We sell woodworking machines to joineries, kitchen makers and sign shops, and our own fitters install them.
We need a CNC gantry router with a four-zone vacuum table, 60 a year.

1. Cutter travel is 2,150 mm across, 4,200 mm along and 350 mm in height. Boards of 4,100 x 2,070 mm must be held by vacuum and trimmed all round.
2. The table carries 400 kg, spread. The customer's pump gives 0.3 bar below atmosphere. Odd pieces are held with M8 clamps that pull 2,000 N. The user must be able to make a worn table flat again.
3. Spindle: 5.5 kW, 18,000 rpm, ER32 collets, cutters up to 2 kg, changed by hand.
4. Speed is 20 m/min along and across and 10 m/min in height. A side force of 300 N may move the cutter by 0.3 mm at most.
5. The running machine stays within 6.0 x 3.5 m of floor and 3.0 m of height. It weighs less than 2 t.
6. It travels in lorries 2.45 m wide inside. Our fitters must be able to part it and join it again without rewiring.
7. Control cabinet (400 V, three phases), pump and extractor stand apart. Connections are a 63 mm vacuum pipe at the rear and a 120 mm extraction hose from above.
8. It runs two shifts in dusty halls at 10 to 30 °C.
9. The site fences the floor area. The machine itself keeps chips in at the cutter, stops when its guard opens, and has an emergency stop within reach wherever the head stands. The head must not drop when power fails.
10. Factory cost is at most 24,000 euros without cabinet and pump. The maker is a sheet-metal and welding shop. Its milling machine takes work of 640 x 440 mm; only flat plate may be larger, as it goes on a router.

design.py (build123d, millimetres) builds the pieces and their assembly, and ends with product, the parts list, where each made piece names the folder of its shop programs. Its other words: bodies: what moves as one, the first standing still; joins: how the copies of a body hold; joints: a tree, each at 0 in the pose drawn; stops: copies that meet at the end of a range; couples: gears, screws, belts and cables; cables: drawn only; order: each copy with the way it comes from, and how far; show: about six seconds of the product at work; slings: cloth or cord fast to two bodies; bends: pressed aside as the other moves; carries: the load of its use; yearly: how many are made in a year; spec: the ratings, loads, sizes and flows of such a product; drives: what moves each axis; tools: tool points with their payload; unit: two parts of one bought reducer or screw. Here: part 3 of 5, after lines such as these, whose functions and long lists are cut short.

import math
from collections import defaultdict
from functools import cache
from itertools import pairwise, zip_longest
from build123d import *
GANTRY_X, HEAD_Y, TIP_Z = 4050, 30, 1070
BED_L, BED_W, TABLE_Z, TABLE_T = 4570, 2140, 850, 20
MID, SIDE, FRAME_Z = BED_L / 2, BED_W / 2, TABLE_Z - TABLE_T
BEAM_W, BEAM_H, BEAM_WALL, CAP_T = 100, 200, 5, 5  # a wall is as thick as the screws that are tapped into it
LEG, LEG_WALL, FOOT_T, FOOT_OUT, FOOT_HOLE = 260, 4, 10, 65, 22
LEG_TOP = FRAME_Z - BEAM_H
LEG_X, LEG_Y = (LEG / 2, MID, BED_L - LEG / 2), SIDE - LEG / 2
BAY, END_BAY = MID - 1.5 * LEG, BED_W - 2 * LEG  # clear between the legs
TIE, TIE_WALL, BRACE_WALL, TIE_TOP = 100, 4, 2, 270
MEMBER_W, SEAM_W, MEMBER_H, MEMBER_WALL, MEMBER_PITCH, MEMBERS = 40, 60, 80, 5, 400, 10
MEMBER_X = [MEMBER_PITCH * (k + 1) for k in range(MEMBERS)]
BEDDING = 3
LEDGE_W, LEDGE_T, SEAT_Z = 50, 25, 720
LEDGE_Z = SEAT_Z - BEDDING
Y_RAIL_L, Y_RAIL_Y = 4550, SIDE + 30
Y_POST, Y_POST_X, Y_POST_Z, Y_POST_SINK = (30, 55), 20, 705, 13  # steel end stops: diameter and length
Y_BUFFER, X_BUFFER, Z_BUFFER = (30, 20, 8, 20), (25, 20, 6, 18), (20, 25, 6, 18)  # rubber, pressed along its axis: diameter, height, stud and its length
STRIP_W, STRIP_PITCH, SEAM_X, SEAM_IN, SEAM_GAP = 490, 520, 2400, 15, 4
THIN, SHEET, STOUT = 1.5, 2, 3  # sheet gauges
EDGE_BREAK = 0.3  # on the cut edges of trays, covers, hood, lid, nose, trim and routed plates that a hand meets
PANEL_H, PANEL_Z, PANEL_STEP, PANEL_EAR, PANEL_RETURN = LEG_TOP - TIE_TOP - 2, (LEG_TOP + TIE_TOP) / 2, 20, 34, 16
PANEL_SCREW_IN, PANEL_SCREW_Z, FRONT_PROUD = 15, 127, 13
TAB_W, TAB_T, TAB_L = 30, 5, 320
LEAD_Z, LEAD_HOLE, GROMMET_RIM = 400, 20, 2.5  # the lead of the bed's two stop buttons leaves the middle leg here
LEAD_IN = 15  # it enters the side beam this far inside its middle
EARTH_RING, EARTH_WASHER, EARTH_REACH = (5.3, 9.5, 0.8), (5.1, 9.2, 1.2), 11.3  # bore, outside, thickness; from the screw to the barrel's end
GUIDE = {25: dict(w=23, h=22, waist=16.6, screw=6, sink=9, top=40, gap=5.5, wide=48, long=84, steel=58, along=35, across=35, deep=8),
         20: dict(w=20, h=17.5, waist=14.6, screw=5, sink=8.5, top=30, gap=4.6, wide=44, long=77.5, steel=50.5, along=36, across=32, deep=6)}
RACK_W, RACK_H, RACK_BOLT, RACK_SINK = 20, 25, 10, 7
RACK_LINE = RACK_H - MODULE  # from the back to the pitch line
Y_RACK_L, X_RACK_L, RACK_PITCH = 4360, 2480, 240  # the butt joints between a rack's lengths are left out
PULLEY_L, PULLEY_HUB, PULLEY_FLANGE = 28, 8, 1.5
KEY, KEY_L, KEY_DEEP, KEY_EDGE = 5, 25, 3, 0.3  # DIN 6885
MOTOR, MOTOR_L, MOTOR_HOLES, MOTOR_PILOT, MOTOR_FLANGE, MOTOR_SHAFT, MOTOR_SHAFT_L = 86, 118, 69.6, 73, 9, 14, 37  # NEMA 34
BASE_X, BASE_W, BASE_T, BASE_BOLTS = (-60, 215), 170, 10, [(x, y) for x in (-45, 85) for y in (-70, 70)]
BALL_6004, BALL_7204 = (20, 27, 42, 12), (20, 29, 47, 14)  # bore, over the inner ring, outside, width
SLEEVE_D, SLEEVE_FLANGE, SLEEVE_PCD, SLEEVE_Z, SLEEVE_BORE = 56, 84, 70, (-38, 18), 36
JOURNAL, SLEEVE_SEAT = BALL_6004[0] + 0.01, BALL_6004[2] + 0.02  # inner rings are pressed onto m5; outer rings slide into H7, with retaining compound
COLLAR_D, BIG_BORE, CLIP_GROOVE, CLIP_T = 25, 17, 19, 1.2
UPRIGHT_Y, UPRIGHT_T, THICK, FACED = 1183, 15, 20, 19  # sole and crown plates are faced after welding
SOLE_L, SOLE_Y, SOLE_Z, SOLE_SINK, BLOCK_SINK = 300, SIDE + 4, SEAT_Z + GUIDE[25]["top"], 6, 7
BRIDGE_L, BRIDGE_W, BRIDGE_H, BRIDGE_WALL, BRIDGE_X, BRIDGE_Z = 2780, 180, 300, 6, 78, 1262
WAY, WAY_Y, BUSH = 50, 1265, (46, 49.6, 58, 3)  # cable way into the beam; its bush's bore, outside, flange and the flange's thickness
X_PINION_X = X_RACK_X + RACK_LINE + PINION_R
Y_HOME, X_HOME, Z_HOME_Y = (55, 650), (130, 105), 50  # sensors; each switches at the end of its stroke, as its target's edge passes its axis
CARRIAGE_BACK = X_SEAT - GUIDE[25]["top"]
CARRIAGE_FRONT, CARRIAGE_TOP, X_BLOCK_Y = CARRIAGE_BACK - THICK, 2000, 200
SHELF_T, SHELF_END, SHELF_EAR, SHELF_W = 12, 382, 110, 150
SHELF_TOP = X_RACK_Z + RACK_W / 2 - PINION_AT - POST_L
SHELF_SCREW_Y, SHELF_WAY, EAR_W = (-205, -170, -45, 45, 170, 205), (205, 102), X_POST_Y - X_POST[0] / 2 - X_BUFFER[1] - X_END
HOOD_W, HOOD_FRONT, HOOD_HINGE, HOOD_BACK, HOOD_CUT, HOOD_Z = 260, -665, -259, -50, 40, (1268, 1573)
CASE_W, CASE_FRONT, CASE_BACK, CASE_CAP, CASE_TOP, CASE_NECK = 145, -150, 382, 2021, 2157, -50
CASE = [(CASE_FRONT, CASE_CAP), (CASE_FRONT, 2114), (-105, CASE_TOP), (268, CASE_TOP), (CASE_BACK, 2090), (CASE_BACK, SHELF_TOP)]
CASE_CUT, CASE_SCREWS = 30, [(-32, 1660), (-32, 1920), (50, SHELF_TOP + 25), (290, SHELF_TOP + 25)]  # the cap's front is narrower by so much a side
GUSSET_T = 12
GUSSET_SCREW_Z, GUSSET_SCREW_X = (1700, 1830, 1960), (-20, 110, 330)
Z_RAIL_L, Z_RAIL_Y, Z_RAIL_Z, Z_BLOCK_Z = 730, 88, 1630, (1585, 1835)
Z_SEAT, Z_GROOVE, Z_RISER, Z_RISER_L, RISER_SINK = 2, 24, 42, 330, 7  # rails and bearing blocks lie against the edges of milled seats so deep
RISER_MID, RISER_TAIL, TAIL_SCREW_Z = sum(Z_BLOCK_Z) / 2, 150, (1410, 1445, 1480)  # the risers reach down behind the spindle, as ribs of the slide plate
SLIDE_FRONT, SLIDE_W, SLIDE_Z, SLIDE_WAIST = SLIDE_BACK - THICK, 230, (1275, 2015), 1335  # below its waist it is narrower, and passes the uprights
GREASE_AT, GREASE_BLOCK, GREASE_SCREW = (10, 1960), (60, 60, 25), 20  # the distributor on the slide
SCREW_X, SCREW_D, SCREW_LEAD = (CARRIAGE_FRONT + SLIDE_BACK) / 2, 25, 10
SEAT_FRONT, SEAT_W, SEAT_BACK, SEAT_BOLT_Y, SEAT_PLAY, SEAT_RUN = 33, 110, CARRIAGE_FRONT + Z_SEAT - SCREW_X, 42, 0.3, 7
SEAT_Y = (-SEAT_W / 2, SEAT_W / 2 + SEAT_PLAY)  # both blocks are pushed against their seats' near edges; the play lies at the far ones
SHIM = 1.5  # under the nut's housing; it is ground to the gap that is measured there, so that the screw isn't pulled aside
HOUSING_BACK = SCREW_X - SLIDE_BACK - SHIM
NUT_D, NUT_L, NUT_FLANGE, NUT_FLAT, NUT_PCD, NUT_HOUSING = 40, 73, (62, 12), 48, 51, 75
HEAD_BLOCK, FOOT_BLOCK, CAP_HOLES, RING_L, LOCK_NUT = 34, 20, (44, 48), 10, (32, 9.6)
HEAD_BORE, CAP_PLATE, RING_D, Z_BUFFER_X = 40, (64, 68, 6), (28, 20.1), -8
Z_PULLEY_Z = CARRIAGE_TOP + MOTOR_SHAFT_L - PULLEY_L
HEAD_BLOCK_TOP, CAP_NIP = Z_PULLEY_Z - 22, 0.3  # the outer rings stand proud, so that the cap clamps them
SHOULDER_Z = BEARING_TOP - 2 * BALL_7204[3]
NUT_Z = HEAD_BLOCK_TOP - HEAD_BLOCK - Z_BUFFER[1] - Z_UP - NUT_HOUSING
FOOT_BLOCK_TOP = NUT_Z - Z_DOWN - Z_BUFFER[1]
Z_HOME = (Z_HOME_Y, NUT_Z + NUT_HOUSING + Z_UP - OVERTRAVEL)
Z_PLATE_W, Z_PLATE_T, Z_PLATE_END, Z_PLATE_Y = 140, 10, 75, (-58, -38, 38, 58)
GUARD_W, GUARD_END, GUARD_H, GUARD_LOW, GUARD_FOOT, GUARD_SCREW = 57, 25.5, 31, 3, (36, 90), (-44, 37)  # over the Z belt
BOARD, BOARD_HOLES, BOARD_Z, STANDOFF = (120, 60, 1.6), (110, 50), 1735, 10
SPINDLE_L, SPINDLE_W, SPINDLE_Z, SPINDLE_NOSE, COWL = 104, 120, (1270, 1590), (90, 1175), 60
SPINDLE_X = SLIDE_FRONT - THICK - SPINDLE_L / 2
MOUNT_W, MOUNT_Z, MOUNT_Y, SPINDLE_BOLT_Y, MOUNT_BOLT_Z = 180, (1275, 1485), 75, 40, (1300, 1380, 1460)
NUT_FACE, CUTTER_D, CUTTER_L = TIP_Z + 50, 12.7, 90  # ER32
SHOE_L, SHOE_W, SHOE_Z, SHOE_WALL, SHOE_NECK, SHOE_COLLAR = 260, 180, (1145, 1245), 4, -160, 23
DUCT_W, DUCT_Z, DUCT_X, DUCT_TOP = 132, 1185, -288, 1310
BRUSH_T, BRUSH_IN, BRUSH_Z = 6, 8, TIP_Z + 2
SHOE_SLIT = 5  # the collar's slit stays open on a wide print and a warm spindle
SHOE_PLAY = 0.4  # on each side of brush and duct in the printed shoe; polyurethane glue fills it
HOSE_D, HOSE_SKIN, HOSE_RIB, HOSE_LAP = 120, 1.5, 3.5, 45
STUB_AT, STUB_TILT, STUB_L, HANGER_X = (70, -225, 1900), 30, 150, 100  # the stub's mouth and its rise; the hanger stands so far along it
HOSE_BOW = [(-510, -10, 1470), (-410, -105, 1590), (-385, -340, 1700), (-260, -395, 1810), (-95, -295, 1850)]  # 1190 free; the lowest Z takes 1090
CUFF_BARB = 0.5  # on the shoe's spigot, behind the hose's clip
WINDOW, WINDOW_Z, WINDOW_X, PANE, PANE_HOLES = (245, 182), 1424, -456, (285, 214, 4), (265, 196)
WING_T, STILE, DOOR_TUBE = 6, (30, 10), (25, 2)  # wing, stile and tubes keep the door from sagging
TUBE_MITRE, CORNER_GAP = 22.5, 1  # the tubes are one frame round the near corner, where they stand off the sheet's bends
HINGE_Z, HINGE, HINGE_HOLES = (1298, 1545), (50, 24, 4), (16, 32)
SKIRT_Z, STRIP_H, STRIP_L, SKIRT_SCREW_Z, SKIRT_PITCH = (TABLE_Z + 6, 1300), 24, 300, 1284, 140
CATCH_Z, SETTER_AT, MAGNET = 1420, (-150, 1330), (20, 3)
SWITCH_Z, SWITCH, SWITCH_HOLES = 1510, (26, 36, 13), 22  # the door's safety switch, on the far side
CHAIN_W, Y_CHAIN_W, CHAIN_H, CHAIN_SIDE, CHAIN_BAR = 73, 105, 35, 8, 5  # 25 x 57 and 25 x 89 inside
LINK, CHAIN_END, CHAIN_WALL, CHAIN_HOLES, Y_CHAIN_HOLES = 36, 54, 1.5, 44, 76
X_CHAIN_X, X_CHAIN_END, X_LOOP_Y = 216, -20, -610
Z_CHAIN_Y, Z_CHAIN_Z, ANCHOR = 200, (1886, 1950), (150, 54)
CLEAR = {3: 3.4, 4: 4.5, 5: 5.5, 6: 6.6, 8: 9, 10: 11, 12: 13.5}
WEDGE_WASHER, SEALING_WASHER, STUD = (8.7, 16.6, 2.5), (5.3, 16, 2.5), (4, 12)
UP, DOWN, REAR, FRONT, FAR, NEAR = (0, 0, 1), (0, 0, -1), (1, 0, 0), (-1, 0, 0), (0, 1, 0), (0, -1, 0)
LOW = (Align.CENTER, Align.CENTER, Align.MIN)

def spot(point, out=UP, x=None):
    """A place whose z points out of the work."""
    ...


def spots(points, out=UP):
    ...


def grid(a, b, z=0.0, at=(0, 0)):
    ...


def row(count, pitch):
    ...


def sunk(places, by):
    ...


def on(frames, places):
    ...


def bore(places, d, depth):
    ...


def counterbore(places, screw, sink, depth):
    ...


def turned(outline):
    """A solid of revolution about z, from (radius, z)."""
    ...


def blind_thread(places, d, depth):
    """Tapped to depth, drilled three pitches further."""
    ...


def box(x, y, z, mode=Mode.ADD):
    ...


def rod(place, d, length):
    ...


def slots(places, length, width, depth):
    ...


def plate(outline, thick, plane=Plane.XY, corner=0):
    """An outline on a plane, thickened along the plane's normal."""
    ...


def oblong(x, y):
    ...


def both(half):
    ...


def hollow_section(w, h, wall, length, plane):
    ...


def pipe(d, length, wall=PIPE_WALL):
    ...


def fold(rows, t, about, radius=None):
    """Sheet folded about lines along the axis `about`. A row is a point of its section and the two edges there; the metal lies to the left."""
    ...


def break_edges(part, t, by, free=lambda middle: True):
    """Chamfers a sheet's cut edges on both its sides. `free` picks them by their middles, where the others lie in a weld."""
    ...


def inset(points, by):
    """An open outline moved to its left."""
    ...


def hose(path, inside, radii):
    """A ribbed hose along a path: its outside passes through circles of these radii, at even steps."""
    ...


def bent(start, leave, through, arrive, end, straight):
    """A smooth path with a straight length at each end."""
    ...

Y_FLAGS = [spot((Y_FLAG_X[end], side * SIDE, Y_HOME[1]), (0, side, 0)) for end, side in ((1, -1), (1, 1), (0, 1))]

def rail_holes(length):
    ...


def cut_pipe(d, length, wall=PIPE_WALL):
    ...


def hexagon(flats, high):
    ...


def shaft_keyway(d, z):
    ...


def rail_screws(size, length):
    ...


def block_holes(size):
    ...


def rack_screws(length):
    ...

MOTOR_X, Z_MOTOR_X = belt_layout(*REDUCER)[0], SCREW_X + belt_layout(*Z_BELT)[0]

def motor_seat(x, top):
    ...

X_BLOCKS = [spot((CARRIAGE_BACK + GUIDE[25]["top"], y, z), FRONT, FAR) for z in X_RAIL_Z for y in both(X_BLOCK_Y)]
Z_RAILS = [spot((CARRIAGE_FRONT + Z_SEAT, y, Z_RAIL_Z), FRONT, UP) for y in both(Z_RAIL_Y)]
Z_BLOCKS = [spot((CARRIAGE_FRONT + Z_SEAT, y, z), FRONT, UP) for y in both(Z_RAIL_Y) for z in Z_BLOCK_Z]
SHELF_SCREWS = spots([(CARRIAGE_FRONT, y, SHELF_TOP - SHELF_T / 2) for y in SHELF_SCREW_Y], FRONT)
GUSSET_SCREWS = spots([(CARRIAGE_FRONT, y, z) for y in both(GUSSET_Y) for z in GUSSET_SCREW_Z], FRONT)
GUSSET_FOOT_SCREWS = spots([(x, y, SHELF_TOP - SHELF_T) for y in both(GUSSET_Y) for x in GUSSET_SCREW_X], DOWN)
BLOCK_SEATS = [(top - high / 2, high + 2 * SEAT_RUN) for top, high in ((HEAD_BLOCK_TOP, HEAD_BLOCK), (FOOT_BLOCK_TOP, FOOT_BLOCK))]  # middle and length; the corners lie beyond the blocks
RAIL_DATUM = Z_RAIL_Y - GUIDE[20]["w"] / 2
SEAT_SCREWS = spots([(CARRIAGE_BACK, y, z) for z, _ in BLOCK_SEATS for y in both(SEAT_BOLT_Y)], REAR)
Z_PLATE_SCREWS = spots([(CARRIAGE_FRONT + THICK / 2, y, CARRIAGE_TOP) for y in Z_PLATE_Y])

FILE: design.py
BOARD_AT = spot((CARRIAGE_BACK + STANDOFF, 0, BOARD_Z), REAR, FAR)
STANDOFFS = on(BOARD_AT, spots(grid(*BOARD_HOLES, -STANDOFF)))
X_BUFFERS = [spot((BRIDGE_X, side * EAR_W, SHELF_TOP - SHELF_T / 2), (0, side, 0)) for side in (-1, 1)]
HEAD_EARTH = spot((250, 125, SHELF_TOP - SHELF_T), DOWN, NEAR)
GUARD_SCREWS = spots([(GUARD_SCREW[0], y, Z_PLATE_T) for y in both(GUARD_SCREW[1])])
WING_SCREW_Z = (1335, 1420, 1505)
X_CHAIN_HEAD = spots([(X_CHAIN_X + x, X_CHAIN_END - CHAIN_END / 2, SHELF_TOP - SHELF_T) for x in both(CHAIN_HOLES / 2)], DOWN)


def make_carriage_plate():
    wide, narrow, shoulder = HOOD_W - WING_T, SHELF_W, SHELF_TOP + 8
    half = [(wide, BRIDGE_Z), (wide, shoulder), (narrow, shoulder), (narrow, CARRIAGE_TOP)]
    with BuildPart() as part:
        plate(half + [(-y, z) for y, z in half[::-1]], THICK, Plane.YZ.offset(CARRIAGE_FRONT))
        fillet([e for e in part.edges().filter_by(Axis.X) if abs(e.center().Z - shoulder) < 1 and abs(e.center().Y) < wide - 1], 8)
        for side in (-1, 1):
            box((CARRIAGE_FRONT, CARRIAGE_FRONT + Z_SEAT), (side * RAIL_DATUM, side * (RAIL_DATUM + Z_GROOVE)), (BRIDGE_Z, CARRIAGE_TOP), Mode.SUBTRACT)
        with BuildSketch(Plane.YZ.offset(CARRIAGE_FRONT)):
            for z, length in BLOCK_SEATS:
                with Locations((sum(SEAT_Y) / 2, z)):
                    RectangleRounded(SEAT_W + SEAT_PLAY, length, SEAT_RUN)
        extrude(amount=Z_SEAT, mode=Mode.SUBTRACT)
        counterbore(sunk(on(X_BLOCKS, block_holes(25)), -THICK) + SHELF_SCREWS + GUSSET_SCREWS, 6, BLOCK_SINK, THICK)
        bore(on(Z_RAILS, spots([(x, 0, 0) for x in rail_holes(Z_RAIL_L)])), 5, THICK)
        bore(SEAT_SCREWS, CLEAR[8], THICK)
        bore([spot((CARRIAGE_BACK, *Z_HOME), REAR)], 12, THICK)
        blind_thread(STANDOFFS, 3, 8)
        blind_thread(Z_PLATE_SCREWS, 8, 15)
        for side in (-1, 1):
            blind_thread(spots([(CARRIAGE_FRONT + THICK / 2, side * wide, z) for z in WING_SCREW_Z], (0, side, 0)), 5, 13)
    return part.part


def make_shelf():
    """Its ears carry the buffers that meet the posts on the beam."""
    half = [(CARRIAGE_BACK, -EAR_W), (SHELF_EAR, -EAR_W), (SHELF_EAR, -SHELF_W), (SHELF_END, -SHELF_W)]
    with BuildPart() as part:
        plate(half + [(x, -y) for x, y in half[::-1]], SHELF_T, Plane.XY.offset(SHELF_TOP - SHELF_T), corner=8)
        bore([Pos(X_PINION_X, 0, SHELF_TOP), Pos(*SHELF_WAY, SHELF_TOP)], WAY, SHELF_T)
        bore(spots([(X_PINION_X + x, y, SHELF_TOP) for x, y in BASE_BOLTS]), 8, SHELF_T)
        bore([Pos(*X_HOME, SHELF_TOP)], 12, SHELF_T)
        bore([*X_CHAIN_HEAD, HEAD_EARTH], 5, SHELF_T)
        blind_thread(X_BUFFERS, X_BUFFER[2], X_BUFFER[3] + 2)
        counterbore(GUSSET_FOOT_SCREWS, 6, BLOCK_SINK, SHELF_T)
        blind_thread(sunk(SHELF_SCREWS, THICK), 6, 20)
    return part.part


def make_gusset():
    outline = [(CARRIAGE_BACK, SHELF_TOP), (SHELF_END - 10, SHELF_TOP), (SHELF_END - 10, SHELF_TOP + 50), (CARRIAGE_BACK + 45, CARRIAGE_TOP - 10), (CARRIAGE_BACK, CARRIAGE_TOP - 10)]
    with BuildPart() as part:
        plate(outline, GUSSET_T, Plane.XZ.offset(-GUSSET_T / 2))
        bore(spots([(x, -GUSSET_T / 2, z) for x, z in CASE_SCREWS], NEAR), 5, GUSSET_T)
        blind_thread(spots([(CARRIAGE_BACK, 0, z) for z in GUSSET_SCREW_Z], FRONT), 6, 20)
        blind_thread(spots([(x, 0, SHELF_TOP) for x in GUSSET_SCREW_X], DOWN), 6, 18)
    return part.part


def screw_seat(high, bores, bolts, back=SEAT_BACK):
    """A block on the ball screw's axis that is bolted by its face toward +x; bores are (diameter, depth) from the top."""
    box((-SEAT_FRONT, back), both(SEAT_W / 2), (0, high))
    for d, depth in bores:
        bore([Pos(0, 0, high)], d, depth)
    add(turned([(0, high - 0.5), (bores[0][0] / 2, high - 0.5), (bores[0][0] / 2 + 0.5, high), (0, high)]), mode=Mode.SUBTRACT)
    blind_thread(spots([(back, y, z) for y in both(SEAT_BOLT_Y) for z in bolts], REAR), 8, 20)


HEAD_BORES = [(BALL_7204[2], 2 * BALL_7204[3] - CAP_NIP), (HEAD_BORE, HEAD_BLOCK)]
FOOT_BORES = [(BALL_6004[2], BALL_6004[3] + 0.3), (SLEEVE_BORE, FOOT_BLOCK)]  # the bearing floats


def make_head_block():
    with BuildPart() as part:
        screw_seat(HEAD_BLOCK, HEAD_BORES, [HEAD_BLOCK / 2])
        blind_thread(spots(grid(*CAP_HOLES, HEAD_BLOCK)), 6, 13)
        blind_thread([spot((Z_BUFFER_X, SEAT_BOLT_Y, 0), DOWN)], Z_BUFFER[2], Z_BUFFER[3] + 2)
    return part.part


def make_foot_block():
    with BuildPart() as part:
        screw_seat(FOOT_BLOCK, FOOT_BORES, [FOOT_BLOCK / 2])
        bore([Pos(Z_BUFFER_X, SEAT_BOLT_Y, FOOT_BLOCK)], Z_BUFFER[2], FOOT_BLOCK)
    return part.part


NUT_BOLTS = [Rot(0, 0, a) * Pos(NUT_PCD / 2, 0, 0) for a in (0, 45, 135, 180, 225, 315)]
HOUSING_BOLT_Z = (28, NUT_HOUSING - 12)


def make_nut_housing():
    """Its top takes the nut's flange; it is fitted upside down."""
    with BuildPart() as part:
        screw_seat(NUT_HOUSING, [(NUT_D, NUT_HOUSING)], [NUT_HOUSING - z for z in HOUSING_BOLT_Z], HOUSING_BACK)
        blind_thread(sunk(NUT_BOLTS, -NUT_HOUSING), 6, 16)
    return part.part


def make_nut_shim():
    with BuildPart() as part:
        plate(oblong((0, NUT_HOUSING), both(SEAT_W / 2)), SHIM, corner=3)
        bore(spots([(x, y, SHIM) for x in HOUSING_BOLT_Z for y in both(SEAT_BOLT_Y)]), CLEAR[8], SHIM)
    return part.part


def make_bearing_cap():
    long, wide, thick = CAP_PLATE
    with BuildPart() as part:
        plate(oblong(both(long / 2), both(wide / 2)), thick, corner=5)
        bore([Pos(0, 0, thick)], HEAD_BORE, thick)
        bore(spots(grid(*CAP_HOLES, thick)), CLEAR[6], thick)
    return part.part


def make_screw_ring():
    outer, inner = RING_D[0] / 2, RING_D[1] / 2
    return turned([(inner, 0), (outer, 0), (outer, RING_L - 0.5), (outer - 0.5, RING_L), (inner + 0.5, RING_L), (inner, RING_L - 0.5)])


def make_lock_nut():
    with BuildPart() as part:
        pipe(*LOCK_NUT, (LOCK_NUT[0] - BALL_7204[0]) / 2)
        with PolarLocations(LOCK_NUT[0] / 2, 4):
            Box(4, 4, 3 * LOCK_NUT[1], mode=Mode.SUBTRACT)
    return part.part


def make_ball_screw():
    journal, top, groove = JOURNAL / 2, Z_PULLEY_Z + PULLEY_L, FOOT_BLOCK_TOP - BALL_6004[3]
    with BuildPart() as part:
        add(turned([(0, groove - 4), (journal - 0.5, groove - 4), (journal, groove - 3.5), (journal, groove - 1.3), (CLIP_GROOVE / 2, groove - 1.3), (CLIP_GROOVE / 2, groove), (journal, groove),
                    (journal, FOOT_BLOCK_TOP), (SCREW_D / 2, FOOT_BLOCK_TOP), (SCREW_D / 2, SHOULDER_Z), (journal, SHOULDER_Z), (journal, Z_PULLEY_Z - 0.5), (journal - 0.5, Z_PULLEY_Z),
                    (MOTOR_SHAFT / 2, Z_PULLEY_Z), (MOTOR_SHAFT / 2, top - 0.5), (MOTOR_SHAFT / 2 - 0.5, top), (0, top)]))
        shaft_keyway(MOTOR_SHAFT, Z_PULLEY_Z + PULLEY_L / 2)
    return part.part


def make_ball_nut():
    """The flange's upper face lies on z = 0."""
    with BuildPart() as part:
        rod(Pos(0, 0, -NUT_FLANGE[1]), *NUT_FLANGE)
        Box(NUT_FLANGE[0], NUT_FLAT, 2 * NUT_FLANGE[1], mode=Mode.INTERSECT)
        add(turned([(0, 0), (NUT_D / 2, 0), (NUT_D / 2, NUT_L - 0.8), (NUT_D / 2 - 0.8, NUT_L), (0, NUT_L)]))
        bore([Pos(0, 0, NUT_L)], SCREW_D + 0.4, NUT_L + NUT_FLANGE[1])
        bore(NUT_BOLTS, CLEAR[6], NUT_FLANGE[1])
    return part.part


def make_z_motor_plate():
    with BuildPart() as part:
        plate(oblong((CARRIAGE_FRONT - 6, Z_PLATE_END), both(Z_PLATE_W / 2)), Z_PLATE_T, corner=8)
        motor_seat(Z_MOTOR_X, Z_PLATE_T)
        bore(GUARD_SCREWS, 4, Z_PLATE_T)
        slots(spots([(CARRIAGE_FRONT + THICK / 2, y, Z_PLATE_T) for y in Z_PLATE_Y]), 14, CLEAR[8], Z_PLATE_T)  # the belt is tightened here
    return part.part


def make_belt_guard():
    """A hood with two feet; they stand on the motor plate, whose underside is z = 0."""
    side, hem, foot, top = GUARD_W / 2, Z_PLATE_T + 0.5, Z_PLATE_T + THIN, Z_PLATE_T + GUARD_H
    front, rear = SCREW_X - GUARD_END, Z_MOTOR_X + side
    feet, walls = [GUARD_SCREW[0] + x for x in both(GUARD_FOOT[0] / 2)], (front + 2 * THIN, rear - 2 * THIN)
    half = [(GUARD_FOOT[1] / 2, foot, *feet), (side, foot, *feet), (side, foot, *walls), (side, top, *walls)]
    with BuildPart() as part:
        fold(half + [(-y, *rest) for y, *rest in half[::-1]], THIN, "x")
        fold([(x, z, *both(side - 3 * THIN)) for x, z in ((rear, hem), (rear, top), (front, top), (front, GUARD_LOW))], THIN, "y")
        for y in (-side, side - THIN):  # the walls reach down to the motor plate, and ahead of it to the bearing cap
            for x, low in (((walls[0], CARRIAGE_FRONT - 8), GUARD_LOW), ((walls[0], feet[0] - 2), hem), ((feet[1] + 2, walls[1]), hem)):
                box(x, (y, y + THIN), (low, foot + 2 * THIN))
        bore(sunk(GUARD_SCREWS, -THIN), CLEAR[4], THIN)
    return part.part


def make_junction_board():
    with BuildPart() as part:
        plate(oblong(both(BOARD[0] / 2), both(BOARD[1] / 2)), BOARD[2])
        bore(spots(grid(*BOARD_HOLES, BOARD[2])), 3.2, BOARD[2])
    return part.part


def make_standoff():
    with BuildPart() as part:
        hexagon(5.5, STANDOFF)
        rod(Pos(0, 0, -6), 3, 6)
        bore([Pos(0, 0, STANDOFF)], 3, 7)
    return part.part


# ================================================================ Z cover and hose hanger
HANGER_AT = Pos(STUB_AT[0], 0, STUB_AT[2]) * Rot(0, -STUB_TILT, 0)  # its x runs along the stub
STUB = HANGER_AT * spot((0, STUB_AT[1], 0), REAR, DOWN)
HANGER_HOLES = spots([(HANGER_X - 30, -CASE_W, z) for z in both(80)], NEAR)
HANGER_SCREWS = on(HANGER_AT, HANGER_HOLES)
ANCHOR_HOLES = [(y, 0) for y in (Z_CHAIN_Y - CHAIN_HOLES / 2, Z_CHAIN_Y + CHAIN_HOLES / 2)], [(100, z) for z in both(14)]


def case_side(edge):
    """The near side; ahead of the top it is folded in, toward the cap's narrower front."""
    _, brow, top, ridge, heel, _ = CASE
    rows = [(CASE_FRONT, CASE_CUT - CASE_W, CASE_CAP, brow[1]), (top[0], -CASE_W, CASE_CAP, CASE_TOP), (CASE_NECK, -CASE_W, CASE_CAP, CASE_TOP), (CASE_NECK, -CASE_W, SHELF_TOP, CASE_TOP),
            (ridge[0], -CASE_W, SHELF_TOP, CASE_TOP), (CASE_BACK, -CASE_W, SHELF_TOP, heel[1])]
    with BuildPart(mode=Mode.PRIVATE) as part:
        fold(rows, SHEET, "z")
        bore(spots([(x, -CASE_W, z) for x, z in CASE_SCREWS], NEAR), CLEAR[5], SHEET)
        break_edges(part, SHEET, edge, lambda middle: middle.Z < CASE_CAP + SHEET and middle.X < CASE_BACK - SHEET)  # the others are welded to the wrap
    return part.part


def make_near_case_side(edge=EDGE_BREAK):
    with BuildPart() as part:
        add(case_side(edge))
        bore(HANGER_SCREWS, CLEAR[5], SHEET)
    return part.part


def make_far_case_side(edge=EDGE_BREAK):
    return mirror(case_side(edge), Plane.XZ)


def make_case_wrap(edge=EDGE_BREAK):
    wide, narrow = CASE_W - SHEET, CASE_W - CASE_CUT - SHEET - 0.5
    rows = [(*p, *both(wide)) for p in CASE[:1:-1]] + [(*CASE[2], *both(narrow + CASE_CUT))] + [(*p, *both(narrow)) for p in CASE[1::-1]]
    with BuildPart() as part:
        fold(rows, SHEET, "y")
        break_edges(part, SHEET, edge, lambda middle: abs(middle.Y) < SHEET)  # the others are welded to the sides
        bore(spots([(CASE_BACK, y, Z_CHAIN_Z[1] + CHAIN_END / 2 + z) for y, z in ANCHOR_HOLES[1]], REAR), CLEAR[5], SHEET)
    return part.part


def make_chain_anchor():
    with BuildPart() as part:
        plate(oblong((Z_CHAIN_Y + CHAIN_W / 2 - ANCHOR[0], Z_CHAIN_Y + CHAIN_W / 2), both(ANCHOR[1] / 2)), STOUT, corner=5)
        bore(spots([(*p, STOUT) for holes in ANCHOR_HOLES for p in holes]), CLEAR[5], STOUT)
    return part.part

def make_hose_hanger():
    y = STUB_AT[1]
    with BuildPart() as part:
        fold([(HANGER_X, y - 72, *both(45)), (HANGER_X, y - 35, *both(75)), (HANGER_X, -CASE_W, *both(75)), (HANGER_X, -CASE_W, *both(92)), (HANGER_X - 50, -CASE_W, *both(92))], STOUT, "z")
        bore([spot((HANGER_X, y, 0), REAR)], HOSE_D + 0.4, STOUT)
        bore(sunk(HANGER_HOLES, -STOUT), CLEAR[5], STOUT)
    return part.part


def make_hose_stub():
    return cut_pipe(HOSE_D, STUB_L)


HOSE_PATH = bent((SPINDLE_X + DUCT_X, 0, DUCT_TOP - HOSE_LAP), UP, HOSE_BOW, Plane(STUB).z_dir, (STUB * Pos(0, 0, HOSE_LAP)).position, HOSE_LAP + 12)


def make_dust_hose():
    """Ribs along its length, and a plain end under each clip."""
    return hose(HOSE_PATH, HOSE_D, [HOSE_D / 2 + HOSE_SKIN + HOSE_RIB * (k % 2 and 4 < k < 116) for k in range(121)])


def make_hose_clip(d):
    with BuildPart() as part:
        pipe(d + 1.6, 12, 0.8)
        box((d / 2 + 0.3, d / 2 + 8), both(6), (0, 12))
        rod(spot((d / 2 + 4.5, 6, 6), FAR), 6, 6)
    return part.part


# ================================================================ slide and spindle
RISER_SCREWS = sunk(on(Z_BLOCKS, block_holes(20)), -Z_RISER - THICK)
TAIL_SCREWS = spots([(SLIDE_FRONT, y, z) for y in both(Z_RAIL_Y) for z in TAIL_SCREW_Z], FRONT)
HOUSING_SCREWS = spots([(SLIDE_FRONT, y, NUT_Z + z) for y in both(SEAT_BOLT_Y) for z in HOUSING_BOLT_Z], FRONT)
MOUNT_SCREWS = spots([(SLIDE_FRONT - THICK, y, z) for y in both(MOUNT_Y) for z in MOUNT_BOLT_Z], FRONT)
SPINDLE_SCREWS = spots([(SLIDE_FRONT, y, z) for y in both(SPINDLE_BOLT_Y) for z in MOUNT_BOLT_Z], REAR)
GREASE_SEAT, GREASE_SCREWS = spot((SLIDE_FRONT, *GREASE_AT), FRONT, NEAR), spots([(x, 0, 0) for x in both(GREASE_SCREW)])
GREASE_WAYS = [(-72, 1900), (GREASE_AT[0], NUT_Z - NUT_FLANGE[1] / 2), (72, 1900)]  # to the upper blocks and the nut


def make_slide_plate():
    half = [(MOUNT_W / 2, SLIDE_Z[0]), (MOUNT_W / 2, SLIDE_WAIST), (SLIDE_W / 2, SLIDE_WAIST + (SLIDE_W - MOUNT_W) / 2), (SLIDE_W / 2, SLIDE_Z[1])]
    with BuildPart() as part:
        plate(half + [(-y, z) for y, z in half[::-1]], THICK, Plane.YZ.offset(SLIDE_FRONT), corner=8)
        counterbore(RISER_SCREWS, 5, RISER_SINK, THICK)
        counterbore(TAIL_SCREWS, 6, RISER_SINK, THICK)
        bore(on(GREASE_SEAT, GREASE_SCREWS), 5, THICK)
        bore(spots([(SLIDE_FRONT, *way) for way in GREASE_WAYS], FRONT), CLEAR[6], THICK)
        counterbore(HOUSING_SCREWS, 8, 9, THICK)
        bore(sunk(MOUNT_SCREWS, THICK), 8, THICK)
        bore(spots([(SLIDE_FRONT, y, Z_CHAIN_Z[0] + CHAIN_END / 2 + z) for y, z in ANCHOR_HOLES[1]], FRONT), 5, THICK)
    return part.part


def make_grease_block():
    """One nipple feeds three metered outlets in its lower side."""
    wide, high, thick = GREASE_BLOCK
    with BuildPart() as part:
        plate(oblong(both(wide / 2), both(high / 2)), thick, corner=3)
        with Locations((0, 0, thick)):
            add(turned([(0, 0), (4.5, 0), (4.5, 4), (2.4, 5), (2.4, 7), (3.25, 8.5), (2, 11), (0, 11)]))
        counterbore(sunk(GREASE_SCREWS, -thick), 5, thick - 10, thick)
    return part.part


def make_riser():
    with BuildPart() as part:
        box((-Z_RISER_L / 2 - RISER_TAIL, Z_RISER_L / 2), both(GUIDE[20]["wide"] / 2), (0, Z_RISER))
        bore(on([Pos(x, 0, Z_RISER - GUIDE[20]["top"]) for x in both((Z_BLOCK_Z[1] - Z_BLOCK_Z[0]) / 2)], block_holes(20)), CLEAR[5], Z_RISER)
        blind_thread(spots([(z - RISER_MID, 0, Z_RISER) for z in TAIL_SCREW_Z]), 6, 20)
    return part.part


def make_spindle_plate():
    with BuildPart() as part:
        plate(oblong(both(MOUNT_W / 2), MOUNT_Z), THICK, Plane.YZ.offset(SLIDE_FRONT - THICK), corner=5)
        bore(MOUNT_SCREWS, CLEAR[8], THICK)
        counterbore(SPINDLE_SCREWS, 8, 9, THICK)
    return part.part


def make_spindle_motor():
    low, high = SPINDLE_Z
    with BuildPart() as part:
        box(both(SPINDLE_L / 2), both(SPINDLE_W / 2), (low, high + COWL))
        chamfer(part.edges().filter_by(Axis.Z), 8)
        for y in both(SPINDLE_W / 2):
            for x in row(5, 16):
                box((x - 3, x + 3), (y - 3, y + 3), (low + 20, high - 10), Mode.SUBTRACT)  # cooling grooves
        with BuildSketch(Plane.XY.offset(high + COWL)):  # the fan draws its air here
            for d in (84, 60, 36):
                Circle(d / 2)
                Circle(d / 2 - 6, mode=Mode.SUBTRACT)
        extrude(amount=-5, mode=Mode.SUBTRACT)
        box((-30, 30), (SPINDLE_W / 2 - 4, SPINDLE_W / 2 + 40), (high - 10, high + COWL))  # terminal box
        rod(Pos(0, SPINDLE_W / 2 + 20, high + COWL), 28, 30)  # cable gland
        bore([Pos(0, SPINDLE_W / 2 + 20, high + COWL + 30)], 12.2, 25)
        add(turned([(0, SPINDLE_NOSE[1]), (SPINDLE_NOSE[0] / 2 - 1, SPINDLE_NOSE[1]), (SPINDLE_NOSE[0] / 2, SPINDLE_NOSE[1] + 1), (SPINDLE_NOSE[0] / 2, low), (0, low)]))
        bore([spot((0, 0, SPINDLE_NOSE[1]), DOWN)], 44.2, 150)
        bore(spots([(SPINDLE_L / 2, y, z) for y in both(SPINDLE_BOLT_Y) for z in MOUNT_BOLT_Z], REAR), 8, 17)
    return part.part


TAPER = [(16, NUT_FACE + 12), (16 - 29 * math.tan(math.radians(8)), NUT_FACE + 41)]  # ER32


def make_spindle_shaft():
    nose, top = NUT_FACE + 12, SPINDLE_NOSE[1] + 149.9
    with BuildPart() as part:
        add(turned([*TAPER, (TAPER[1][0], NUT_FACE + 50), (0, NUT_FACE + 50), (0, top), (22, top), (22, nose + 20), (20, nose + 20), (20, nose)]))
        for y in both(24):
            box(both(22), (y - 4, y + 4), (nose + 24, nose + 38), Mode.SUBTRACT)  # spanner flats
    return part.part


def make_collet():
    with BuildPart() as part:
        add(turned([(CUTTER_D / 2, NUT_FACE + 1), (12, NUT_FACE + 1), (16.5, NUT_FACE + 8), (16.5, NUT_FACE + 10), *TAPER, (CUTTER_D / 2, NUT_FACE + 41)]))
        for z, turn in ((NUT_FACE + 16, 0), (NUT_FACE + 26, 45)):  # slit from both ends
            with Locations((0, 0, z)), PolarLocations(12, 4, turn):
                Box(14, 0.8, 36, mode=Mode.SUBTRACT)
    return part.part


def make_collet_nut():
    with BuildPart() as part:
        add(turned([(12, NUT_FACE), (23, NUT_FACE), (25, NUT_FACE + 2), (25, NUT_FACE + 25), (20, NUT_FACE + 25), (20, NUT_FACE + 10), (16.7, NUT_FACE + 10), (16.5, NUT_FACE + 8), (12, NUT_FACE + 1)]))
        with Locations((0, 0, NUT_FACE)), PolarLocations(25, 6):
            Box(6, 6, 18, mode=Mode.SUBTRACT)
    return part.part


def make_cutter():
    with BuildPart() as part:
        rod(Pos(0, 0, TIP_Z), CUTTER_D, CUTTER_L)
        for side in (-1, 1):
            box((0, side * CUTTER_D), (side * 1.5, side * CUTTER_D), (TIP_Z, TIP_Z + 40), Mode.SUBTRACT)
    return part.part


def stadium(inward, z, mode=Mode.ADD):
    with BuildSketch(Plane.XY.offset(z[0])) as outline:
        SlotOverall(SHOE_L - 2 * inward, SHOE_W - 2 * inward)
    extrude(outline.sketch, amount=z[1] - z[0], mode=mode)


SHOE_SCREW = spot((-SPINDLE_NOSE[0] / 2 - 16, -12, SHOE_Z[1] + SHOE_COLLAR / 2 + 2), NEAR)


def make_dust_shoe():
    """One screw clamps it to the spindle's nose; it is slid off to bring the spanners to the collet."""
    (low, high), wall, nose = SHOE_Z, SHOE_WALL, SPINDLE_NOSE[0]
    with BuildPart() as part:
        stadium(0, SHOE_Z)
        fillet(part.faces().sort_by(Axis.Z)[-1].edges(), 6)
        box((SHOE_NECK, -60), both(DUCT_W / 2), (DUCT_Z, high))
        rod(Pos(0, 0, high), nose + 16, SHOE_COLLAR)
        box((-nose / 2 - 26, -nose / 2), both(12), (high, high + SHOE_COLLAR))  # clamping lugs
        stadium(wall, (low + BRUSH_IN + wall, high - wall), Mode.SUBTRACT)
        stadium(2 * wall + BRUSH_T, (low, low + BRUSH_IN + wall), Mode.SUBTRACT)
        box((SHOE_NECK, -60), both(DUCT_W / 2 - wall), (DUCT_Z + wall, high - wall), Mode.SUBTRACT)
        add(brush_ring((low, low + BRUSH_IN), SHOE_PLAY), mode=Mode.SUBTRACT)
        bore([Pos(0, 0, high + SHOE_COLLAR)], nose, SHOE_COLLAR + wall)
        with BuildSketch(Plane.XY.offset(high)):  # a gap that frees the collar's two jaws from the roof
            for gap, mode in ((1.5, Mode.ADD), (0, Mode.SUBTRACT)):
                Circle(nose / 2 + 8 + gap, mode=mode)
                Rectangle(nose / 2 + 26 + gap, 24 + 2 * gap, align=(Align.MAX, Align.CENTER), mode=mode)
            Rectangle(nose, 2 * nose, align=(Align.MAX, Align.CENTER), mode=Mode.INTERSECT)
        extrude(amount=-wall, mode=Mode.SUBTRACT)
        box((-nose / 2 - 27, 0), both(SHOE_SLIT / 2), (high - wall, high + SHOE_COLLAR), Mode.SUBTRACT)
        bore([SHOE_SCREW], CLEAR[6], 24)
    return part.part


def make_shoe_duct():
    high, wall, spigot = SHOE_Z[1], SHOE_WALL, HOSE_D / 2
    with BuildPart() as part:
        for inward, mode in ((0, Mode.ADD), (wall, Mode.SUBTRACT)):
            with BuildSketch(Plane.XY.offset(DUCT_Z + inward)):
                with Locations((DUCT_X, 0)):
                    Circle(DUCT_W / 2 - inward)
                    Rectangle(SHOE_NECK - DUCT_X - 2 * inward, DUCT_W - 2 * inward, align=(Align.MIN, Align.CENTER))
            extrude(amount=high - DUCT_Z - 2 * inward, mode=mode)
        box((SHOE_NECK, SHOE_NECK + 20), both(DUCT_W / 2 - wall - SHOE_PLAY), (DUCT_Z + wall + SHOE_PLAY, high - wall - SHOE_PLAY))
        box((SHOE_NECK - 2 * wall, SHOE_NECK + 20), both(DUCT_W / 2 - wall - 3), (DUCT_Z + wall + 3, high - wall - 3), Mode.SUBTRACT)
        with Locations((DUCT_X, 0, 0)):
            add(turned([(0, high), (spigot, high), (spigot, DUCT_TOP - 12), (spigot + CUFF_BARB, DUCT_TOP - 12), (HOSE_D / 2 - 0.5, DUCT_TOP), (0, DUCT_TOP)]))
        bore([Pos(DUCT_X, 0, DUCT_TOP)], HOSE_D - 2 * wall, DUCT_TOP - high + wall)
    return part.part


def brush_ring(z, play=0.0):
    with BuildPart(mode=Mode.PRIVATE) as part:
        stadium(SHOE_WALL - play, z)
        stadium(SHOE_WALL + BRUSH_T + play, z, Mode.SUBTRACT)
    return part.part


def make_brush():
    with BuildPart() as part:
        add(brush_ring((BRUSH_Z, SHOE_Z[0] + BRUSH_IN)))
        with Locations((0, 0, BRUSH_Z)), PolarLocations(SHOE_W / 2 + 10, 60, 3):
            Box(60, 1.5, SHOE_Z[0] - BRUSH_Z - 4, align=LOW, mode=Mode.SUBTRACT)
    return part.part


# ================================================================ hood
DOOR = [(HOOD_HINGE - 1, HOOD_W), (HOOD_FRONT + HOOD_CUT, HOOD_W), (HOOD_FRONT, HOOD_W - HOOD_CUT), (HOOD_FRONT, HOOD_CUT - HOOD_W), (HOOD_FRONT + HOOD_CUT, -HOOD_W), (HOOD_HINGE - 1, -HOOD_W)]
PANES = [spot((WINDOW_X, HOOD_W - SHEET, WINDOW_Z), NEAR, REAR), spot((HOOD_FRONT + SHEET, 0, WINDOW_Z), REAR, FAR), spot((WINDOW_X, SHEET - HOOD_W, WINDOW_Z), FAR, REAR)]
STRIPS = [Pos(0, 0, SKIRT_SCREW_Z - WINDOW_Z) * pane for pane in PANES]
PANE_STUDS, STRIP_STUDS = spots(grid(*PANE_HOLES)), spots([(x, 0, 0) for x in row(3, SKIRT_PITCH)])
STILE_X, STILE_Z = (HOOD_HINGE - 1 - STILE[0], HOOD_HINGE - 1), (HOOD_Z[0] + 2, HOOD_Z[1] - 2)
TUBE_Z, TUBE_SHORT = STILE_Z[1] - DOOR_TUBE[0] / 2, HOOD_CUT + 5
TUBE_IN = SHEET + DOOR_TUBE[0] / 2
TUBE_X, TUBE_Y, TUBE_CUT = HOOD_FRONT + TUBE_IN, TUBE_IN - HOOD_W, HOOD_CUT + (TUBE_IN + CORNER_GAP) * math.sqrt(2) - 2 * TUBE_IN
TUBE_LINE = [Vector(*p, TUBE_Z) for p in ((TUBE_X, HOOD_W - TUBE_SHORT), (TUBE_X, TUBE_Y + TUBE_CUT), (TUBE_X + TUBE_CUT, TUBE_Y), (STILE_X[0], TUBE_Y))]
# for each tube: the ends of its axis, and their mitres
TUBES = dict(zip(("Front tube", "Corner tube", "Side tube"), zip(pairwise(TUBE_LINE), ((0, -TUBE_MITRE), (TUBE_MITRE, -TUBE_MITRE), (TUBE_MITRE, 0)))))
FLAP_X, FLAP_SCREW_X = (HOOD_HINGE + 1, CARRIAGE_FRONT - 2), (-200, -115)
HINGES = [spot((HOOD_HINGE, -HOOD_W, z), NEAR, REAR) for z in HINGE_Z]
CATCH, INTERLOCK = [spot((HOOD_HINGE, HOOD_W, z), FAR, REAR) for z in (CATCH_Z, SWITCH_Z)]


def leaf_holes(side, z=0.0, apart=HINGE_HOLES[1]):
    return spots([(side * HINGE_HOLES[0], y, z) for y in both(apart / 2)])


def make_hood_door(edge=EDGE_BREAK):
    with BuildPart() as part:
        fold([(*p, *HOOD_Z) for p in DOOR], SHEET, "z")
        with BuildSketch(*map(Plane, PANES)):
            RectangleRounded(*WINDOW, 10)
        extrude(amount=-SHEET, mode=Mode.SUBTRACT)
        bore(on(PANES, PANE_STUDS) + on(STRIPS, STRIP_STUDS), STUD[0], SHEET)
        bore(on([*HINGES, CATCH], leaf_holes(-1)) + on(INTERLOCK, leaf_holes(-1, 0, SWITCH_HOLES)), CLEAR[4], SHEET)
        break_edges(part, SHEET, edge)
    return part.part


def make_door_stile():
    with BuildPart() as part:
        box(STILE_X, (SHEET - HOOD_W, SHEET - HOOD_W + STILE[1]), STILE_Z)
        bore(on(HINGES, leaf_holes(-1, -SHEET)), 4, STILE[1])
    return part.part


def door_tube(name):
    """Its axis runs along x from the origin, and the hood's inside lies toward +y."""
    (size, wall), ((start, end), mitres) = DOOR_TUBE, TUBES[name]
    length = (end - start).length
    with BuildPart() as part:
        hollow_section(size, size, wall, length + size, Plane.YZ.offset(length / 2))
        for x, mitre, keep in zip((0, length), mitres, (Keep.TOP, Keep.BOTTOM)):
            split(bisect_by=Plane((x, 0, 0), z_dir=Vector(REAR).rotate(Axis.Z, -mitre)), keep=keep)
    return part.part


def make_side_tube():
    return door_tube("Side tube")


def make_corner_tube():
    return door_tube("Corner tube")


def make_front_tube():
    return door_tube("Front tube")


def wing(fittings, edge):
    """A fitting is its height and the distance between its screws."""
    with BuildPart() as part:
        plate(oblong((HOOD_HINGE + 1, HOOD_BACK), HOOD_Z), WING_T, Plane.XZ.offset(-WING_T), corner=2)
        bore(spots([(CARRIAGE_FRONT + THICK / 2, 0, z) for z in WING_SCREW_Z], NEAR), CLEAR[5], WING_T)
        bore(spots([(x, 0, SKIRT_SCREW_Z) for x in FLAP_SCREW_X], NEAR), 4, WING_T)
        for z, apart in fittings:
            bore(on(spot((HOOD_HINGE, 0, z), NEAR, REAR), leaf_holes(1, 0, apart)), 4, WING_T)
        break_edges(part, WING_T, edge)
    return part.part


def make_hinge_wing(edge=EDGE_BREAK):
    return wing([(z, HINGE_HOLES[1]) for z in HINGE_Z], edge)


def make_catch_wing(edge=EDGE_BREAK):
    return wing([(CATCH_Z, HINGE_HOLES[1]), (SWITCH_Z, SWITCH_HOLES)], edge)


def make_pane():
    with BuildPart() as part:
        plate(oblong(both(PANE[0] / 2), both(PANE[1] / 2)), PANE[2], corner=6)
        bore(spots(grid(*PANE_HOLES, PANE[2])), 5.5, PANE[2])
    return part.part


def make_door_skirt():
    with BuildPart() as part:
        fold([(*p, *SKIRT_Z) for p in inset(DOOR, SHEET)], THIN, "z", 6)
        bore(sunk(on(STRIPS, STRIP_STUDS), -THIN), CLEAR[4], THIN)
        box((STILE_X[0] - 2, HOOD_HINGE), (-HOOD_W, STILE[1] - HOOD_W), (HOOD_Z[0], SKIRT_Z[1]), Mode.SUBTRACT)  # room for the stile
    return part.part


def make_door_strip():
    with BuildPart() as part:
        plate(oblong(both(STRIP_L / 2), both(STRIP_H / 2)), SHEET, corner=2)
        bore(sunk(STRIP_STUDS, -SHEET), CLEAR[4], SHEET)
    return part.part


def flap(z, thick):
    with BuildPart() as part:
        plate(oblong(FLAP_X, z), thick, Plane.XZ.offset(-thick / 2), corner=2)
        bore(spots([(x, -thick / 2, SKIRT_SCREW_Z) for x in FLAP_SCREW_X], NEAR), CLEAR[4], thick)
    return part.part


def make_wing_skirt():
    return flap(SKIRT_Z, THIN)


def make_wing_strip():
    return flap((SKIRT_SCREW_Z - STRIP_H / 2, SKIRT_SCREW_Z + STRIP_H / 2), SHEET)


HINGE_PIN = 6  # above the sheet


def make_hinge_leaf(side):
    """The leaves lie on z = 0; the fixed one (side 1) has the outer knuckles and the pin."""
    long, wide, thick = HINGE
    knuckles = [(-long / 2, 14.8), (long / 2 - 14.8, 14.8)] if side > 0 else [(-10, 20)]
    with BuildPart() as part:
        box((side * 6, side * wide), both(long / 2), (0, thick))
        for y, length in knuckles:
            rod(spot((0, y, HINGE_PIN), FAR), 10, length)
            box((side * 2, side * 6), (y, y + length), (0, HINGE_PIN))
        if side > 0:
            box((0, 11), both(10.2), (0, thick), Mode.SUBTRACT)
            rod(spot((0, -long / 2, HINGE_PIN), FAR), 4, long)
        else:
            box((0, HINGE_PIN), both(10), (HINGE_PIN, HINGE_PIN + 9))  # the heel that ends the swing
            bore([spot((0, long / 2, HINGE_PIN), FAR)], 4.1, long)
        bore(leaf_holes(side, thick), CLEAR[4], thick)
    return part.part


def make_catch_half(side):
    """The magnet (side 1) and its strike, which is the door's pull."""
    with BuildPart() as part:
        box((0, side * HINGE[1]), both(HINGE[0] / 2), (0, HINGE[2]))
        box((0, side * (10 if side > 0 else 3)), both(HINGE[0] / 2), (0, 16 if side > 0 else 32))
        bore(leaf_holes(side, HINGE[2]), CLEAR[4], HINGE[2])
    return part.part


def make_switch_half(side):
    """The safety switch (side 1) and its coded magnet."""
    wide, long, high = SWITCH
    with BuildPart() as part:
        plate(oblong([side * HINGE_HOLES[0] + x for x in both(wide / 2)], both(long / 2)), high, corner=2)
        counterbore(leaf_holes(side, high, SWITCH_HOLES), 4, high - HINGE[2], high)
    return part.part


def make_tool_setter():
    return turned([(0, MAGNET[1]), (MAGNET[0] / 2 + 0.05, MAGNET[1]), (MAGNET[0] / 2 + 0.05, 0), (24, 0), (24, 16), (18, 16), (18, 24), (0, 24)])


def make_magnet():
    return turned(oblong((0, MAGNET[0] / 2), (0, MAGNET[1])))


# ================================================================ where each piece goes, in the order of assembly
PLACES, BODIES, JOINS = defaultdict(list), defaultdict(list), []
HERE, HALF_TURN = Location(), Rot(0, 0, 180)
SIDES = [HERE, Pos(MID, 0, 0) * HALF_TURN * Pos(-MID, 0, 0)]  # near and far, or front and rear
GANTRY, HEAD = Pos(GANTRY_X, 0, 0), Pos(GANTRY_X, HEAD_Y, 0)
SPINDLE = HEAD * Pos(SPINDLE_X, 0, 0)


def numbers(vector):
    return [round(v, 4) + 0.0 for v in vector]


def point(frame, at=(0, 0, 0)):
    return numbers((frame * Pos(at)).position)


def heading(frame, way=UP):
    return numbers(Vector(point(frame, way)) - frame.position)


def join(kind, first, second):
    """Joins two lists of copies in pairs; each copy of the shorter list takes a run of the longer."""
    count = max(len(first), len(second))
    JOINS.extend([first[k * len(first) // count], second[k * len(second) // count], kind] for k in range(count))


class Bench:
    """Steps of assembly, of the machine or of a group that is built aside. Places and ways count in the bench's frame."""

    def __init__(self, body, frame=HERE, steps=None):
        self.body, self.frame, self.steps = body, frame, [] if steps is None else steps

    def lay(self, name, places, body=None):
        first = len(PLACES[name])
        PLACES[name] += on(self.frame, places)
        copies = [f"{name}-{first + k + 1}" for k in range(len(places))]
        BODIES[body or self.body] += copies
        return copies

    def move(self, copies, *path):
        """The path leads from the copies' place outward."""
        self.steps.append({"put": copies, "path": [heading(self.frame, leg) for leg in path]})
        return copies

    def put(self, name, places, way=None, travel=150, body=None):
        """Each copy comes from the way given, or along its own z."""
        copies, batches = self.lay(name, places, body), defaultdict(list)
        for copy, place in zip(copies, places):
            batches[tuple(heading(self.frame, way) if way else heading(self.frame * place))].append(copy)
        self.steps += [{"put": batch, "from": list(way), "travel": travel} for way, batch in batches.items()]
        return copies

    def unit(self, parts, place, way, travel=150):
        """The parts of one bought unit, each with its body."""
        return self.move([self.lay(name, [place], body)[0] for name, body in parts], tuple(Vector(way) * travel))

    def lace(self, name, place, how="threaded", body=None):
        self.steps.append({"put": self.lay(name, [place], body), "in_place": how})
        return self.steps[-1]["put"]

    def screw(self, size, places, body=None):
        return self.put(f"Cap screw {size}", places, travel=80, body=body)

    def button(self, size, places):
        return self.put(f"Button screw {size}", places, travel=30)

    def washer(self, name, thick, places):
        """Returns the places on top of them."""
        self.put(name, places, travel=20)
        return sunk(places, -thick)

    def nut(self, d, places):
        return self.put(f"Nut M{d}", places, travel=15)

    def bolt(self, d, length, places, grip):
        """Thin sheet gets no thread: a screw from one side, a self-locking nut from the other."""
        self.button(f"M{d}x{length}", places)
        self.nut(d, [place * Rot(180, 0, 0) for place in sunk(places, grip)])

    def lock(self, size, places):
        """Screws in slots stand on wedge-locking washers."""
        self.screw(size, self.washer("Wedge washer", WEDGE_WASHER[2], places))

    def earth(self, places):
        """A lug and its lock washer, on metal that is scraped bare; returns the places of the screws."""
        return self.washer("Earth washer", EARTH_WASHER[2], self.washer("Earth lug", EARTH_RING[2], places))

    def grommet(self, d, wall, place, holder):
        join("snap", [holder], self.put(f"Grommet {d}x{wall}", [place], travel=30))

    def add(self, name, group, *path):
        self.steps.append({"group": name, "steps": group.steps})
        self.move(["@" + name], *path)

    def key(self, d, place, body):
        return self.put("Key", [place * spot((d / 2 - KEY_DEEP, 0, 0), REAR, UP)], travel=30, body=body)

    def hub(self, name, d, place, set_at, way, body):
        copy = self.put(name, [place], way, 60, body)
        self.put("Set screw", [place * spot((d / 2 + KEY - KEY_DEEP + 5, 0, set_at), REAR)], travel=90, body=body)
        return copy

    def bearing(self, size, place, way, shaft):
        return self.unit([(f"Outer ring {size}", None), (f"Inner ring {size}", shaft)], place, way, 90)

    def sensor(self, face, seat, ahead=False):
        """Its lock nut seats so far from its face, behind the plate or ahead of it."""
        self.put("Home sensor", [face], travel=60)
        self.put("Sensor nut", [face * Pos(0, 0, seat) * Rot(180 * ahead, 0, 0)], travel=50)

    def stop_button(self, at, wall, body, away):
        self.put("Stop collar", sunk([at], 1))
        self.unit([("Stop button", None), ("Stop head", body)], at, heading(at))
        self.move(self.lay("Stop contacts", sunk([at], wall - 2 * SHEET)), heading(at, (0, 0, -15)), away)

    def pour(self, name, places, seats):
        for place, seat in zip(places, seats):
            join("glue", [seat], self.lace(name, place, "poured"))


def build_frame(bed):
    stations = [Pos(x, side * LEG_Y, 0) * Rot(0, 0, 90 + 90 * side) for side in (-1, 1) for x in LEG_X]
    feet = bed.put("Foot plate", stations)
    legs = bed.put("Leg", stations[:3]) + bed.put("Tray leg", [Pos(x, LEG_Y, 0) for x in LEG_X])
    rails = bed.put("Lower rail", [Pos(x, y, TIE_TOP - TIE / 2) for y in both(SIDE - TIE / 2) for x in BAY_X], travel=500)
    ties = bed.put("Lower tie", [Pos(x, 0, TIE_TOP - TIE / 2) for x in (TIE / 2, MID, BED_L - TIE / 2)], travel=500)
    join("weld", feet, legs)
    for k in range(2):
        join("weld", rails, [legs[n + k] for n in (0, 1, 3, 4)])
        join("weld", ties, legs[3 * k:3 * k + 3])
    beam_z = FRAME_Z - BEAM_H / 2
    beams = bed.put("Side beam", on(SIDES, [Pos(MID, BEAM_W / 2 - SIDE, beam_z)]))
    ends = bed.put("End beam", on(SIDES, [Pos(BEAM_W / 2, 0, beam_z)]), travel=300)
    join("weld", beams, legs)
    join("weld", ends, [legs[n] for n in (0, 3, 2, 5)])
    members = []
    for name, stations in (("Pipe member", MEMBER_X[::2]), ("Table member", [x for x in MEMBER_X[1::2] if x != SEAM_X]), ("Seam member", [SEAM_X])):
        members += bed.put(name, [Pos(x, 0, FRAME_Z - MEMBER_H / 2) for x in stations])
    for beam in beams:
        join("weld", [beam], ends + members)
    y = SIDE - BEAM_W / 2
    join("weld", beams, bed.put("Front cap", [spot((CAP_T, -y, beam_z), FRONT, NEAR), spot((0, y, beam_z), REAR, FAR)], FRONT))
    join("weld", beams[:1], bed.put("Beam cap", [spot((BED_L - CAP_T, -y, beam_z), REAR)]))
    join("weld", bed.put("Rear cap", [spot((BED_L - CAP_T, y, beam_z), REAR)]), beams[1:] + bed.put("Stop arm", [STOP_ARM_AT]))
    join("weld", beams, bed.put("Rail ledge", LEDGES, travel=200))
    join("weld", bed.put("Home flag", Y_FLAGS), [beams[0], beams[1], beams[1]])
    for (_, frame, bay), posts in zip(PANELS, ((0, 1), (1, 2), (5, 4), (4, 3), (3, 0), (2, 5))):
        tabs = bed.put("Panel tab", [frame * Pos(x, PANEL_STEP + THIN, 0) for x in both((bay - TAB_W) / 2)], heading(frame, NEAR))
        join("weld", tabs, [legs[n] for n in posts])
    bed.grommet(LEAD_HOLE, CAP_T, spot((0, y - LEAD_IN, beam_z), FRONT), "Front cap-2")
    bed.grommet(LEAD_HOLE, CAP_T, STOP_ARM_AT, "Rear cap-1")
    bed.grommet(LEAD_HOLE, BEAM_WALL, spot((MID, y, LEG_TOP), DOWN), beams[1])
    bed.grommet(LEAD_HOLE, LEG_WALL, spot((MID, SIDE, LEAD_Z), FAR), legs[4])


LEDGES = on(SIDES, [Pos(MID, -SIDE, LEDGE_Z)])
BAY_X = (LEG + BAY / 2, BED_L - LEG - BAY / 2)
PANELS = [*[("Side panel", frame, BAY) for frame in on(SIDES, [Pos(x, -SIDE, PANEL_Z) for x in BAY_X])],
          ("Front panel", Pos(-FRONT_PROUD, 0, PANEL_Z) * Rot(0, 0, -90), END_BAY), ("Rear panel", Pos(BED_L, 0, PANEL_Z) * Rot(0, 0, 90), END_BAY)]


def fit_y_guides(bed):
    bed.pour("Y bedding", LEDGES, ["Rail ledge-1", "Rail ledge-2"])
    for side in SIDES:
        rail = side * Pos(MID, -Y_RAIL_Y, SEAT_Z)
        bed.put("Y rail", [rail])
        bed.screw("M6x25", on(rail, rail_screws(25, Y_RAIL_L)))
        rack = side * spot((MID, -SIDE - LEDGE_W - BEDDING - RACK_W / 2, SEAT_Z - RACK_LINE), NEAR, FRONT)
        bed.put("Y rack", [rack])
        bed.screw("M6x25", on(rack, rack_screws(Y_RACK_L)))
    posts = on(SIDES, spots([(x, -SIDE - LEDGE_W, Y_POST_Z) for x in (Y_POST_X, BED_L - Y_POST_X)], NEAR))
    bed.put("Y stop post", posts)
    bed.screw("M12x60", sunk(posts, Y_POST_SINK - Y_POST[1]))
